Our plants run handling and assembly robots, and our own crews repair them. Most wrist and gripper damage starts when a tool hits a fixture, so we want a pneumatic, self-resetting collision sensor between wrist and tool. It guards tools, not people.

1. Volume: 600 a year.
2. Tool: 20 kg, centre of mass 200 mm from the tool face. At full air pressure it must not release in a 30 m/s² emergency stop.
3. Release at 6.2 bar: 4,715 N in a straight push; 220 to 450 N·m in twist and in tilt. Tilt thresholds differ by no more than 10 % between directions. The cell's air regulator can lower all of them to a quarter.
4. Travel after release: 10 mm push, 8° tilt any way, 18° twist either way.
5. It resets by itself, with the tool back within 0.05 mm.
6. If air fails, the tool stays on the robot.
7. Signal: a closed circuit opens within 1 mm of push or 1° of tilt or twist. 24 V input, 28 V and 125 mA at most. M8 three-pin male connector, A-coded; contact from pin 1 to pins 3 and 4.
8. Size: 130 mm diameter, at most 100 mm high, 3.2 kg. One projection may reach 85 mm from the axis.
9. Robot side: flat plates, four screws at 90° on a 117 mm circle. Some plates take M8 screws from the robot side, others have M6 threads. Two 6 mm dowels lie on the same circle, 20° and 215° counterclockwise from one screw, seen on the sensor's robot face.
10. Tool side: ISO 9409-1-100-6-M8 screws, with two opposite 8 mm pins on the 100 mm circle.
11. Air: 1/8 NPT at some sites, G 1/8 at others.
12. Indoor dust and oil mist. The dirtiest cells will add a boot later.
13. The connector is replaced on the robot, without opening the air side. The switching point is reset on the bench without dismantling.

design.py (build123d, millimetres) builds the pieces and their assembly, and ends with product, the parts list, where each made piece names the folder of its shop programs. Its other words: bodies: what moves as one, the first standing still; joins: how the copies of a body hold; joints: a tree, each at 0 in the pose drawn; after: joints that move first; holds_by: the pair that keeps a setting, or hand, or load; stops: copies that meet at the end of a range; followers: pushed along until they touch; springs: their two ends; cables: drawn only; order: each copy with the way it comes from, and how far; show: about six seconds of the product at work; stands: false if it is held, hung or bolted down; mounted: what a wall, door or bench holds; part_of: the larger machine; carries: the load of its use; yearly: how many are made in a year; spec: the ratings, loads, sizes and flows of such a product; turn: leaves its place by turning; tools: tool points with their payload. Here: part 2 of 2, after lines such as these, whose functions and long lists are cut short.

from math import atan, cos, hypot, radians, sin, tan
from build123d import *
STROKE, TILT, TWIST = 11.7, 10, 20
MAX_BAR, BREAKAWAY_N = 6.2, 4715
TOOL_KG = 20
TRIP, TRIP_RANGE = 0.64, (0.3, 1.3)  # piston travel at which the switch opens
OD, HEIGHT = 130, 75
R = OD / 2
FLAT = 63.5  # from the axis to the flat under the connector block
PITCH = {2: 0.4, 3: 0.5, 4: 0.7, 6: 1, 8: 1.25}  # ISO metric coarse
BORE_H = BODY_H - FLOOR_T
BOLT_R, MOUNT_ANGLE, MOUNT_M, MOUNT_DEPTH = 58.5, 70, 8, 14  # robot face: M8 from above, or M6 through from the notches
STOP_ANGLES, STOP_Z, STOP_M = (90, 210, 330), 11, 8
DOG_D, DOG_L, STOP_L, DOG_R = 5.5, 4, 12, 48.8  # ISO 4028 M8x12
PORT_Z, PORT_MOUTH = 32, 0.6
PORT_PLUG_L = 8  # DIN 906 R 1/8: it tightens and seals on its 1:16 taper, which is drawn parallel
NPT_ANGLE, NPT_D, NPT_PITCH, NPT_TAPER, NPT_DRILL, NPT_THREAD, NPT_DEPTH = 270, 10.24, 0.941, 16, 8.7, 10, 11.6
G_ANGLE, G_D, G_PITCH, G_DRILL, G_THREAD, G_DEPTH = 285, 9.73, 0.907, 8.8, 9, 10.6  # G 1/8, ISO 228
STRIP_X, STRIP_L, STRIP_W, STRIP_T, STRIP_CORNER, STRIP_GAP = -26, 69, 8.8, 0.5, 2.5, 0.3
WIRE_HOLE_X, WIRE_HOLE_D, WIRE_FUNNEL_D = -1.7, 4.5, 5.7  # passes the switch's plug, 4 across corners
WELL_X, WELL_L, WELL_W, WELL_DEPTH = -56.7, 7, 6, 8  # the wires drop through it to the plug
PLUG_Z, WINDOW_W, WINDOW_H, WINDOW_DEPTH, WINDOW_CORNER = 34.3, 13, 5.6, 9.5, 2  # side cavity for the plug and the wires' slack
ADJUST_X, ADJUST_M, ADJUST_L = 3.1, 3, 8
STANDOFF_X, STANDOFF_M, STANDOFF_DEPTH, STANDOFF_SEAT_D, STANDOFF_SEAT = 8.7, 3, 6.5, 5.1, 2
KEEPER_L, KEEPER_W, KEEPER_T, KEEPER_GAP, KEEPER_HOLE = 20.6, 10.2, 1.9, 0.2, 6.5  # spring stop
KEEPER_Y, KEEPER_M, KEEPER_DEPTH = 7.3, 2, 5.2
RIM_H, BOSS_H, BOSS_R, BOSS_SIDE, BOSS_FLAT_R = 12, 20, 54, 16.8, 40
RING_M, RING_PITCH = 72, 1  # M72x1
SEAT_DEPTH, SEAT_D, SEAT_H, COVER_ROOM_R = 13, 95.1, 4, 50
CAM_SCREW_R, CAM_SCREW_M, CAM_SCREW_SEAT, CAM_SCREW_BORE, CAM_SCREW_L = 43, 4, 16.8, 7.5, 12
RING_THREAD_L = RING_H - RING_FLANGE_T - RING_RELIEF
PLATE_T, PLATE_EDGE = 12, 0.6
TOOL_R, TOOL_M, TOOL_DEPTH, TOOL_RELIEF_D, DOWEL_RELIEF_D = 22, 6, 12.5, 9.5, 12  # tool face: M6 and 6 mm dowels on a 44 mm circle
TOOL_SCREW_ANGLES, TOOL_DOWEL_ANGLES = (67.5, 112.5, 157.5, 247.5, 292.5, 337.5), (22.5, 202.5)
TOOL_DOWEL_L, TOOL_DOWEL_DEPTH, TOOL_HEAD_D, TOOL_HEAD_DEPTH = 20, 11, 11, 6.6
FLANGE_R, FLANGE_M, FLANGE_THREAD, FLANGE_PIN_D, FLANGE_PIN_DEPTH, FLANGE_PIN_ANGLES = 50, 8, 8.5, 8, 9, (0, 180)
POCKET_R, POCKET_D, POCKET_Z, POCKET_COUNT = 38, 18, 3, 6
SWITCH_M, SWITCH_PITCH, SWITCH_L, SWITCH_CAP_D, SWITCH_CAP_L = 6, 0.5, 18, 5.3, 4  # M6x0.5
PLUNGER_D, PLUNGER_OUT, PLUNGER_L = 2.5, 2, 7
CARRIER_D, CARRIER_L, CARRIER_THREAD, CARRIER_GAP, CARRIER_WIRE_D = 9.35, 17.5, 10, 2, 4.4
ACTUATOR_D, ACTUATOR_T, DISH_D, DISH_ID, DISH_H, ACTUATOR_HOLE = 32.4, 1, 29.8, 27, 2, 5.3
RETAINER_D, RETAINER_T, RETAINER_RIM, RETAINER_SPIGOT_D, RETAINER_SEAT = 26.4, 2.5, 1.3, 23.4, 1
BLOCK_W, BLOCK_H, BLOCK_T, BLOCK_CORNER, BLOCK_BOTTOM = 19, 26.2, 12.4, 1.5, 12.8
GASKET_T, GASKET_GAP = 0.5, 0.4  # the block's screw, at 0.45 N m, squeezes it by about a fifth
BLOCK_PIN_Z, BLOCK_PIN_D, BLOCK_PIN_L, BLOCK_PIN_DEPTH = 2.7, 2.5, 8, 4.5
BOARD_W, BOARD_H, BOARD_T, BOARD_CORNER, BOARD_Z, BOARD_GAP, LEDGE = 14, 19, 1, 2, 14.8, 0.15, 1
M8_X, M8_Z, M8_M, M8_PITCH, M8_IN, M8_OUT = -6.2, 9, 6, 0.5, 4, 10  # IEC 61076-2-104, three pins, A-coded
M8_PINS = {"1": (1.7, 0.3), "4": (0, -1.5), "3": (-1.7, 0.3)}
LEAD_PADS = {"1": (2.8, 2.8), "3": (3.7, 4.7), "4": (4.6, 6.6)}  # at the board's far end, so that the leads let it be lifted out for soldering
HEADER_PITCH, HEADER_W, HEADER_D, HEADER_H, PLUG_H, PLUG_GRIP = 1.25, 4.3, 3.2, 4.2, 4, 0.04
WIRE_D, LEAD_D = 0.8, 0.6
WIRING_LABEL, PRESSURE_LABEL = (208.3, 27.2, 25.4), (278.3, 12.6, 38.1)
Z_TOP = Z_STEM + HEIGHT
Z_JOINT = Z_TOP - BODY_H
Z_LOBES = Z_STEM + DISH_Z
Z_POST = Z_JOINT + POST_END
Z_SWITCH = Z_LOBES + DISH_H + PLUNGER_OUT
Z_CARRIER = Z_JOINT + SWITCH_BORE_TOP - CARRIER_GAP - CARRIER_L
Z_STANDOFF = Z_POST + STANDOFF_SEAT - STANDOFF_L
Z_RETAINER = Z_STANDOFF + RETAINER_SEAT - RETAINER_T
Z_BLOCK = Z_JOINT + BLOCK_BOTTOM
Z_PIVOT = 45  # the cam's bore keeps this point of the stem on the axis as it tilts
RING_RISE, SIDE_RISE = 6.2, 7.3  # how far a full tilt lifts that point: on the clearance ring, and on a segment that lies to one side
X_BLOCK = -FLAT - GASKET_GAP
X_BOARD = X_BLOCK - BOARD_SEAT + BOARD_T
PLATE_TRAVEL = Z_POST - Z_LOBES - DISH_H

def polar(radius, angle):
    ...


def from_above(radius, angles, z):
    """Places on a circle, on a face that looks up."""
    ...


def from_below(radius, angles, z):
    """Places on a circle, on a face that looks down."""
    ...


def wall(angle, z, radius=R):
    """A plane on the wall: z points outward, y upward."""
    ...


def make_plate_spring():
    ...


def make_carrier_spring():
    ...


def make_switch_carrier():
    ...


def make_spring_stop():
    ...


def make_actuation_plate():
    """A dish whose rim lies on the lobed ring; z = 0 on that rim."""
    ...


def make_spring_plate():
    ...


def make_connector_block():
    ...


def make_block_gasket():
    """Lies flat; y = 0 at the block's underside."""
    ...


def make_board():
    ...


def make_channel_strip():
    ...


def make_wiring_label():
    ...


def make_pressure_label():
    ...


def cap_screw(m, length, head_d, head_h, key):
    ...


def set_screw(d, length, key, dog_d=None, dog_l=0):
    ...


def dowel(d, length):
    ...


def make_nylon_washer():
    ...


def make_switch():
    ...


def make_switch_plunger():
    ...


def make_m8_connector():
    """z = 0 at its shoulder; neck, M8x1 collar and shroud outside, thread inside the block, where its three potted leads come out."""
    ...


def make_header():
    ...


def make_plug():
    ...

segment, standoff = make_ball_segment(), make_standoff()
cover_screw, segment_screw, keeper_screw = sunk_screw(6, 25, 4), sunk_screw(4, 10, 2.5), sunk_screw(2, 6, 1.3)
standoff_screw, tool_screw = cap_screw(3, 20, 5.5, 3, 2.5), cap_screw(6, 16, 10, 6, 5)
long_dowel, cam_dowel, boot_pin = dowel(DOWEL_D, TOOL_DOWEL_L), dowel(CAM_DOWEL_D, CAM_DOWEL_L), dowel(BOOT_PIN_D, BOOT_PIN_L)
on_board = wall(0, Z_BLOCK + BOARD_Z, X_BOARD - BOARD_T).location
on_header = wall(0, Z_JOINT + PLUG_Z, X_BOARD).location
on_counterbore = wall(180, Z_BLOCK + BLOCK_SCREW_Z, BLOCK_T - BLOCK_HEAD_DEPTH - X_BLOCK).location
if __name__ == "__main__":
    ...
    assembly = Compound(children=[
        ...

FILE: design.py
        *[p * tool_screw for p in from_below(TOOL_R, TOOL_SCREW_ANGLES, TOOL_HEAD_DEPTH)],  # Tool screw
        *[p * long_dowel for p in from_above(TOOL_R, TOOL_DOWEL_ANGLES, PLATE_T - TOOL_DOWEL_L / 2)],  # Tool dowel
        Pos(0, 0, Z_CARRIER) * make_switch_carrier(),  # Switch carrier-1
        Pos(0, 0, Z_SWITCH) * make_switch(),  # Switch-1
        Pos(0, 0, Z_SWITCH - PLUNGER_OUT) * make_switch_plunger(),  # Switch plunger-1
        Pos(ADJUST_X, 0, Z_CARRIER + CARRIER_L + ADJUST_L) * set_screw(ADJUST_M, ADJUST_L, 1.5),  # Adjusting screw-1
        Pos(0, 0, Z_POST + KEEPER_T) * make_carrier_spring(),  # Carrier spring-1
        Pos(0, 0, Z_POST) * make_spring_stop(),  # Spring stop-1
        *[p * keeper_screw for p in from_below(KEEPER_Y, (90, 270), Z_POST + 0.01)],  # Spring stop screw
        Pos(0, 0, Z_LOBES) * make_actuation_plate(),  # Actuation plate-1
        *[p * standoff for p in from_above(STANDOFF_X, (0, 180), Z_STANDOFF)],  # Standoff
        Pos(0, 0, Z_RETAINER + RETAINER_RIM) * make_plate_spring(),  # Plate spring-1
        Pos(0, 0, Z_RETAINER) * make_spring_plate(),  # Spring plate-1
        *[p * standoff_screw for p in from_below(STANDOFF_X, (0, 180), Z_RETAINER)],  # Standoff screw
        Pos(X_BLOCK, 0, Z_BLOCK) * make_connector_block(),  # Connector block-1
        wall(180, Z_BLOCK, FLAT + (GASKET_GAP - GASKET_T) / 2).location * make_block_gasket(),  # Block gasket-1
        wall(180, Z_BLOCK + BLOCK_PIN_Z, FLAT + GASKET_GAP / 2 - BLOCK_PIN_L / 2).location * dowel(BLOCK_PIN_D, BLOCK_PIN_L),  # Block dowel-1
        on_counterbore * make_nylon_washer(),  # Block washer-1
        on_counterbore * Pos(0, 0, 0.5) * cap_screw(3, 14, 5.5, 3, 2.5),  # Block screw-1
        Pos(X_BLOCK + M8_X, -BLOCK_W / 2, Z_BLOCK + M8_Z) * Rot(90, 0, 0) * make_m8_connector(),  # M8 connector-1
        on_board * make_board(),  # Board-1
        on_header * make_header(),  # Header-1
        on_header * Pos(0, 0, HEADER_H - PLUG_H + 1) * make_plug(),  # Plug-1
        Pos(STRIP_X, 0, Z_TOP - STRIP_T) * make_channel_strip(),  # Channel strip-1
        Pos(0, 0, Z_JOINT + WIRING_LABEL[1]) * Rot(0, 0, WIRING_LABEL[0]) * make_wiring_label(),  # Wiring label-1
        Pos(0, 0, Z_JOINT + PRESSURE_LABEL[1]) * Rot(0, 0, PRESSURE_LABEL[0]) * make_pressure_label(),  # Pressure label-1
    ])


def copies(name, count):
    return [f"{name}-{k + 1}" for k in range(count)]


def made(name, material, finish, **more):
    return {name: {"folder": name.lower().replace(" ", "_"), "material": material, "finish": finish, **more}}


def thread(male, d, pitch, start, end):
    return [{"male": male, "d": d, "pitch": pitch, "from": [0, 0, start], "to": [0, 0, end]}]


def put(names, way, travel):
    return {"put": names if isinstance(names, list) else [names], "from": list(way), "travel": travel}


def outward(angle):
    return (*polar(1, angle), 0)


def switch_wire(side):
    """From the switch up the post, along the channel, and down the well into the plug.

    One turn in the side cavity gives 16 mm of slack, so that the block can be drawn off and unplugged.
    """
    y, z_channel, z_plug, bend = side * HEADER_PITCH / 2, Z_TOP - STRIP_T - WIRE_D / 2 - 0.3, Z_JOINT + PLUG_Z, 3.2 * WIRE_D
    x_plug, x_loop = X_BOARD + HEADER_H + 1, WELL_X - 0.5
    loop = [["housing", [x_loop - bend * sin(radians(a)), y + side * bend * (1 - cos(radians(a))), z_plug + rise],
             [-cos(radians(a)), side * sin(radians(a)), slope]]
            for a, rise, slope in ((0, 3.2, -0.4), (90, 1.7, -0.3), (180, 0.7, -0.2), (270, 0.2, -0.1), (360, 0, 0))]
    return [["carrier", [0, y, Z_SWITCH + SWITCH_L + SWITCH_CAP_L], [0, 0, 1]],
            ["housing", [WIRE_HOLE_X + 1, y, z_channel - bend], [0, 0, 1]],
            ["housing", [WIRE_HOLE_X + 1 - bend, y, z_channel], [-1, 0, 0]],
            ["housing", [x_loop + 5.5, y, z_channel], [-1, 0, 0]],
            *loop,
            ["housing", [x_plug, y, z_plug], [-1, 0, 0]]]


def connector_lead(pin):
    """From the M8 connector across the block, up behind the board beside the screw, and into its hole."""
    (x, z), (y_pad, z_pad), bend = M8_PINS[pin], LEAD_PADS[pin], 3.5 * LEAD_D
    x_run, y_turn, z_turn = X_BOARD - BOARD_T - bend, LEAD_PADS["1"][0] - bend, Z_BLOCK + M8_Z + M8_PINS["1"][1] + bend
    return [["housing", [X_BLOCK + M8_X + x, M8_IN - BLOCK_W / 2, Z_BLOCK + M8_Z + z], [0, 1, 0]],
            ["housing", [x_run, y_turn, z_turn - y_pad + y_turn], [0, 1, 0]],
            ["housing", [x_run, y_pad, z_turn], [0, 0, 1]],
            ["housing", [x_run, y_pad, Z_BLOCK + BOARD_Z + z_pad - bend], [0, 0, 1]],
            ["housing", [X_BOARD - BOARD_T, y_pad, Z_BLOCK + BOARD_Z + z_pad], [1, 0, 0]]]


ALUMINIUM, PISTON_ALUMINIUM, TOOL_STEEL, ALLOY_STEEL = "aluminium 6061-T6", "aluminium 7075-T6", "tool steel O1", "alloy steel 42CrMo4"
SPRING_STEEL, STAINLESS = "spring steel", "stainless steel 303"
SWITCH = "plunger switch M6x0.5, normally closed, 28 V 125 mA, with two leads crimped for its plug"
HARD_DOWEL = "ISO 8734 6x20 hardened dowel pin"
ABOVE, BELOW = (0, 0, 1), (0, 0, -1)
AXIS = {"at": [0, 0, Z_PIVOT], "axis": [0, 0, 1]}

product = {
    "name": "Pneumatic robot collision sensor, 130 mm",
    "yearly": 600,
    "pieces": {
        **made("Body", ALUMINIUM, "#6b6e66 hard anodised aluminium"),
        **made("Cover", ALUMINIUM, "#f07d05 anodised aluminium", threads=thread(False, RING_M, RING_PITCH, -BOSS_H, -SEAT_DEPTH)),
        **made("Clearance ring", ALLOY_STEEL, "blackened steel", threads=thread(True, RING_M, RING_PITCH, 0, RING_THREAD_L)),
        **made("Cam", TOOL_STEEL, "steel"),
        **made("Ball segment", TOOL_STEEL, "steel"),
        **made("Stem", ALLOY_STEEL, "blackened steel"),
        **made("Tool plate", ALUMINIUM, "#1c1c1f anodised aluminium"),
        **made("Piston", PISTON_ALUMINIUM, "#7d8078 hard anodised aluminium"),
        **made("Lobed ring", TOOL_STEEL, "steel"),
        **made("Plate spring", SPRING_STEEL, "steel"),
        **made("Carrier spring", SPRING_STEEL, "steel"),
        **made("Switch carrier", "brass C360", "brass"),
        **made("Spring stop", "stainless steel 304", "stainless steel"),
        **made("Actuation plate", STAINLESS, "stainless steel"),
        **made("Spring plate", STAINLESS, "stainless steel"),
        **made("Standoff", STAINLESS, "stainless steel"),
        **made("Connector block", ALUMINIUM, "#55574f hard anodised aluminium"),
        **made("Block gasket", "rubber NBR", "black rubber"),
        **made("Board", "FR4", "green plastic"),
        **made("Channel strip", "PET", "#dfe2ea plastic"),
        **made("Wiring label", "PET", "white plastic"),
        **made("Pressure label", "PET", "white plastic"),
        "Cam screw": {"bought": "DIN 7984 M4x12 low-head cap screw", "material": "steel", "finish": "zinc steel", "threads": thread(True, 4, 0.7, 0, -CAM_SCREW_L)},
        "Stop screw": {"bought": "ISO 4028 M8x12 dog-point set screw", "material": "steel", "finish": "blackened steel", "threads": thread(True, STOP_M, PITCH[STOP_M], 0, DOG_L - STOP_L)},
        "Port plug": {"bought": "DIN 906 R 1/8 hex socket plug with thread sealant", "material": "brass", "finish": "brass", "threads": thread(True, G_D, G_PITCH, 0, -PORT_PLUG_L)},
        "Cover screw": {"bought": "ISO10642 M6x25", "finish": "zinc steel"},
        "Segment screw": {"bought": "ISO10642 M4x10"},
        "Spring stop screw": {"bought": "ISO10642 M2x6"},
        "Ring screw": {"bought": "ISO4762 M4x14"},
        "Standoff screw": {"bought": "ISO4762 M3x20"},
        "Block screw": {"bought": "ISO4762 M3x14", "finish": "stainless steel"},
        "Tool screw": {"bought": "ISO4762 M6x16"},
        "Adjusting screw": {"bought": "ISO4026 M3x8"},
        "Block washer": {"bought": "NYLON M3"},
        "Cover dowel": {"bought": HARD_DOWEL, "material": "bearing steel 100Cr6", "finish": "steel"},
        "Tool dowel": {"bought": HARD_DOWEL, "material": "bearing steel 100Cr6", "finish": "steel"},
        "Cam dowel": {"bought": "ISO2338 4x12"},
        "Block dowel": {"bought": "ISO2338 2.5x8"},
        "Boot pin": {"bought": "ISO2338 2.5x6"},
        "Bore seal": {"bought": "ORING 97x3", "material": "rubber NBR"},
        "Post seal": {"bought": "ORING 29.5x3", "material": "rubber NBR"},
        "Cover seal": {"bought": "ORING 105x1.5", "material": "rubber NBR"},
        "Screw seal": {"bought": "ORING 5x1", "material": "rubber NBR"},
        "Switch": {"bought": SWITCH, "material": "stainless steel", "finish": "stainless steel", "grams": 2.5, "threads": thread(True, SWITCH_M, SWITCH_PITCH, 0, SWITCH_L)},
        "Switch plunger": {"bought": SWITCH, "material": "stainless steel", "finish": "stainless steel", "grams": 0.3},
        "M8 connector": {"bought": "M8 three-pin male receptacle, 60 V 3 A, rear thread M6x0.5, with three leads", "material": "brass", "finish": "nickel", "inside": "brass", "grams": 3, "threads": thread(True, M8_M, M8_PITCH, 0, -M8_IN)},
        "Header": {"bought": "two-pin upright header, 1.25 mm pitch, 1 A", "material": "PA6", "finish": "white plastic", "grams": 0.1},
        "Plug": {"bought": "two-pin keyed crimp plug, 1.25 mm pitch, 1 A", "material": "PA6", "finish": "white plastic", "grams": 0.1},
    },
    "bodies": {
        "housing": ["Body-1"],
        "piston": ["Piston-1", "Lobed ring-1", "Bore seal-1", "Post seal-1", *copies("Ring screw", 3), *copies("Screw seal", 3)],
        "stem centre": ["Plate spring-1"],
        "stem": ["Stem-1", "Tool plate-1", *copies("Ball segment", 3), *copies("Segment screw", 3), *copies("Tool screw", 6), *copies("Tool dowel", 2)],
        "trip plate": ["Actuation plate-1"],
        "adjuster": ["Adjusting screw-1"],
        "carrier": ["Switch carrier-1", "Switch-1"],
        "plunger": ["Switch plunger-1"],
    },
    # Thread locker holds every screw and the three stop screws; no join names it
    "joins": [
        *[[pin, "Cover-1", "press"] for pin in copies("Cover dowel", 2) + copies("Cam dowel", 2) + copies("Boot pin", 3)],
        *[[pin, "Tool plate-1", "press"] for pin in copies("Tool dowel", 2)],
        ["Block dowel-1", "Connector block-1", "press"],
        ["Board-1", "Connector block-1", "glue"],
        ["Header-1", "Board-1", "solder"],
        ["Plug-1", "Header-1", "press"],
        *[[sticker, "Body-1", "glue"] for sticker in ("Channel strip-1", "Wiring label-1", "Pressure label-1")],
    ],
    "joints": [
        {"name": "stem", "type": "turn-slide", "on": "housing", "moves": "stem centre", **AXIS, "range": {"slide": [0, STROKE], "turn": [-TWIST, TWIST]}, "holds_by": "load"},
        {"name": "rock", "type": "ball", "on": "stem centre", "moves": "stem", **AXIS, "holds_by": "load", "after": {"stem.slide": SIDE_RISE},
         "range": {"tilt": [-TILT, TILT], "lean": [-TILT, TILT], "turn": [-TWIST / 2, TWIST / 2]}},  # lifted so far, the cam leaves it half of its twist
        {"name": "piston", "type": "slide", "on": "housing", "moves": "piston", **AXIS, "range": [0, STROKE], "holds_by": "load"},
        {"name": "trip", "type": "slide", "on": "housing", "moves": "trip plate", **AXIS, "range": [0, PLATE_TRAVEL]},
        {"name": "adjust", "type": "screw", "on": "housing", "moves": "adjuster", "at": [ADJUST_X, 0, Z_TOP], "axis": [0, 0, 1], "pitch": PITCH[ADJUST_M],
         "range": [360 * (t - TRIP) / PITCH[ADJUST_M] for t in TRIP_RANGE], "holds_by": ["Adjusting screw-1", "Body-1"]},
        {"name": "carrier", "type": "slide", "on": "housing", "moves": "carrier", **AXIS, "range": [t - TRIP for t in TRIP_RANGE]},
        {"name": "switch", "type": "slide", "on": "carrier", "moves": "plunger", **AXIS, "range": [0, PLUNGER_OUT]},
    ],
    "stops": [{"joint": "piston", "at": STROKE, "between": ["Piston-1", "Body-1"]},
              {"joint": "stem.slide", "at": 0, "between": ["Ball segment-1", "Cam-1"]},
              {"joint": "trip", "at": PLATE_TRAVEL, "between": ["Actuation plate-1", "Body-1"]}],
    "followers": [
        # The stem climbs the cam as it twists or rocks over a segment, and lifts the piston against the air
        {"joint": "stem.slide", "between": ["Ball segment-3", "Cam-1"], "toward": -1},
        {"joint": "piston", "between": ["Lobed ring-1", "Stem-1"], "toward": -1},
        {"joint": "trip", "between": ["Actuation plate-1", "Lobed ring-1"], "toward": 1},
        {"joint": "carrier", "between": ["Switch carrier-1", "Adjusting screw-1"], "toward": 1},
        {"joint": "switch", "between": ["Switch plunger-1", "Actuation plate-1"], "toward": -1},
    ],
    "springs": [
        {"copy": "Plate spring-1", "from": ["housing", [0, 0, Z_RETAINER + RETAINER_RIM]], "to": ["trip plate", [0, 0, Z_LOBES + DISH_H - ACTUATOR_T]]},
        {"copy": "Carrier spring-1", "from": ["housing", [0, 0, Z_POST + KEEPER_T]], "to": ["carrier", [0, 0, Z_CARRIER]]},
    ],
    # One circuit: the robot controller's stop input, 24 V (28 V 125 mA at most), with its load in the controller.
    # M8 pin 1 (brown) > board > plug > switch > plug > board > M8 pins 3 and 4 (blue and black, bridged). An open circuit stops the robot.
    # It guards the tool, and is no safety device for people.
    "cables": [
        {"d": WIRE_D, "finish": "brown plastic", "through": switch_wire(-1)},
        {"d": WIRE_D, "finish": "blue plastic", "through": switch_wire(1)},
        *[{"d": LEAD_D, "finish": f"{colour} plastic", "through": connector_lead(pin)} for pin, colour in (("1", "brown"), ("3", "blue"), ("4", "black"))],
    ],
    "order": [
        {"put": ["Body-1"]},
        put("Adjusting screw-1", ABOVE, 15),
        {"group": "piston", "steps": [
            {"put": ["Piston-1"]},
            put(copies("Screw seal", 3), BELOW, 15),
            put("Lobed ring-1", BELOW, 20),
            put(copies("Ring screw", 3), ABOVE, 25),
            put("Bore seal-1", ABOVE, 12),
            put("Post seal-1", ABOVE, 12)]},
        put("@piston", BELOW, 45),
        *[put(screw, outward(a), 20) for screw, a in zip(copies("Stop screw", 3), STOP_ANGLES)],
        {"group": "switch", "steps": [{"put": ["Switch carrier-1"]}, put(["Switch-1", "Switch plunger-1"], BELOW, 20)]},
        put("@switch", BELOW, 35),  # its plug goes ahead, through the carrier and the post's wire hole
        put("Carrier spring-1", BELOW, 20),
        put("Spring stop-1", BELOW, 10),
        put(copies("Spring stop screw", 2), BELOW, 15),
        put(copies("Standoff", 2), BELOW, 10),
        put("Actuation plate-1", BELOW, 15),
        put("Plate spring-1", BELOW, 12),
        put("Spring plate-1", BELOW, 10),
        put(copies("Standoff screw", 2), BELOW, 25),
        {"group": "stem", "steps": [{"put": ["Stem-1"]}, put(copies("Ball segment", 3), BELOW, 40), put(copies("Segment screw", 3), ABOVE, 15)]},
        put("@stem", BELOW, 30),
        {"group": "cover", "steps": [
            {"put": ["Cover-1"]},
            put(copies("Boot pin", 3), BELOW, 10),
            put("Clearance ring-1", ABOVE, 25),
            put(copies("Cam dowel", 2) + copies("Cover dowel", 2), ABOVE, 25),
            put("Cam-1", ABOVE, 25),
            put(copies("Cam screw", 12), BELOW, 20),
            put("Cover seal-1", ABOVE, 12)]},  # cover, cam, ring and stem are a matched set
        put("@cover", BELOW, 50),
        put(copies("Cover screw", 4), BELOW, 35),
        {"group": "block", "steps": [
            {"put": ["Connector block-1"]},
            put("M8 connector-1", (0, -1, 0), 12),
            put("Block dowel-1", (1, 0, 0), 10),
            {"group": "board", "steps": [{"put": ["Board-1"]}, put("Header-1", (1, 0, 0), 8)]},
            put("@board", (1, 0, 0), 10),
            put("Block gasket-1", (1, 0, 0), 10)]},
        {"put": ["Plug-1"], "path": [[WELL_X - X_BOARD - HEADER_H + PLUG_H / 2 - 1, 0, 0], [0, 0, 15]]},  # on its wires, down the well and out of the window
        put("@block", (-1, 0, 0), 15),
        put("Block washer-1", (-1, 0, 0), 10),
        put("Block screw-1", (-1, 0, 0), 22),
        put("Channel strip-1", ABOVE, 5),
        put("Port plug-1", outward(G_ANGLE), 12),
        put("Wiring label-1", outward(WIRING_LABEL[0]), 8),
        put("Pressure label-1", outward(PRESSURE_LABEL[0]), 8),
        {"group": "plate", "steps": [{"put": ["Tool plate-1"]}, put(copies("Tool dowel", 2), ABOVE, 15)]},
        put("@plate", BELOW, 15),
        put(copies("Tool screw", 6), BELOW, 25),
    ],
    "show": [
        {"move": {"rock.lean": -TILT}, "seconds": 0.9}, {"move": {"rock.lean": 0}, "seconds": 0.4},
        {"move": {"rock.lean": TILT, "stem.slide": RING_RISE}, "seconds": 0.6}, {"move": {"rock.lean": 0, "stem.slide": 0}, "seconds": 0.4},
        {"move": {"rock.tilt": -TILT, "stem.slide": SIDE_RISE}, "seconds": 0.6}, {"move": {"rock.tilt": 0, "stem.slide": 0}, "seconds": 0.4},
        {"move": {"stem.turn": TWIST}, "seconds": 0.7}, {"move": {"stem.turn": 0}, "seconds": 0.6},
        {"move": {"stem.slide": STROKE}, "seconds": 0.7}, {"move": {"stem.slide": 0}, "seconds": 0.4},
        {"move": {"stem.turn": -TWIST}, "seconds": 0.5}, {"move": {"stem.turn": 0}, "seconds": 0.4},
    ],
    "stands": False, "mounted": ["Body-1"], "part_of": "industrial robot",
    "tools": [{"on": "Tool plate-1", "at": [0, 0, 0], "payload_kg": TOOL_KG}],
    "carries": [{"on": ["Tool plate-1"], "newtons": 10 * TOOL_KG}],
    "spec": {
        "grams": 2760,
        "size": [None, OD, Z_TOP], "volts": 28,
        "mates": [["Body-1", "1/8 NPT"], ["Body-1", f"PCD {2 * BOLT_R:g}"], ["Stem-1", f"PCD {2 * TOOL_R}"], ["Tool plate-1", f"PCD {2 * FLANGE_R}"]],
        "flows": [{"of": "air", "bar": MAX_BAR, "in": [*polar(R - 3, NPT_ANGLE), Z_JOINT + PORT_Z],
                   "out": [*polar(POCKET_R, 90), Z_JOINT + BORE_H - STROKE / 2], "bore": 3}],
        "loads": [{"in": "Body-1", "bar": MAX_BAR}, {"on": "Tool plate-1", "newtons": BREAKAWAY_N, "way": [0, 0, 1], "at": [0, 0, 0]}],
    },
}
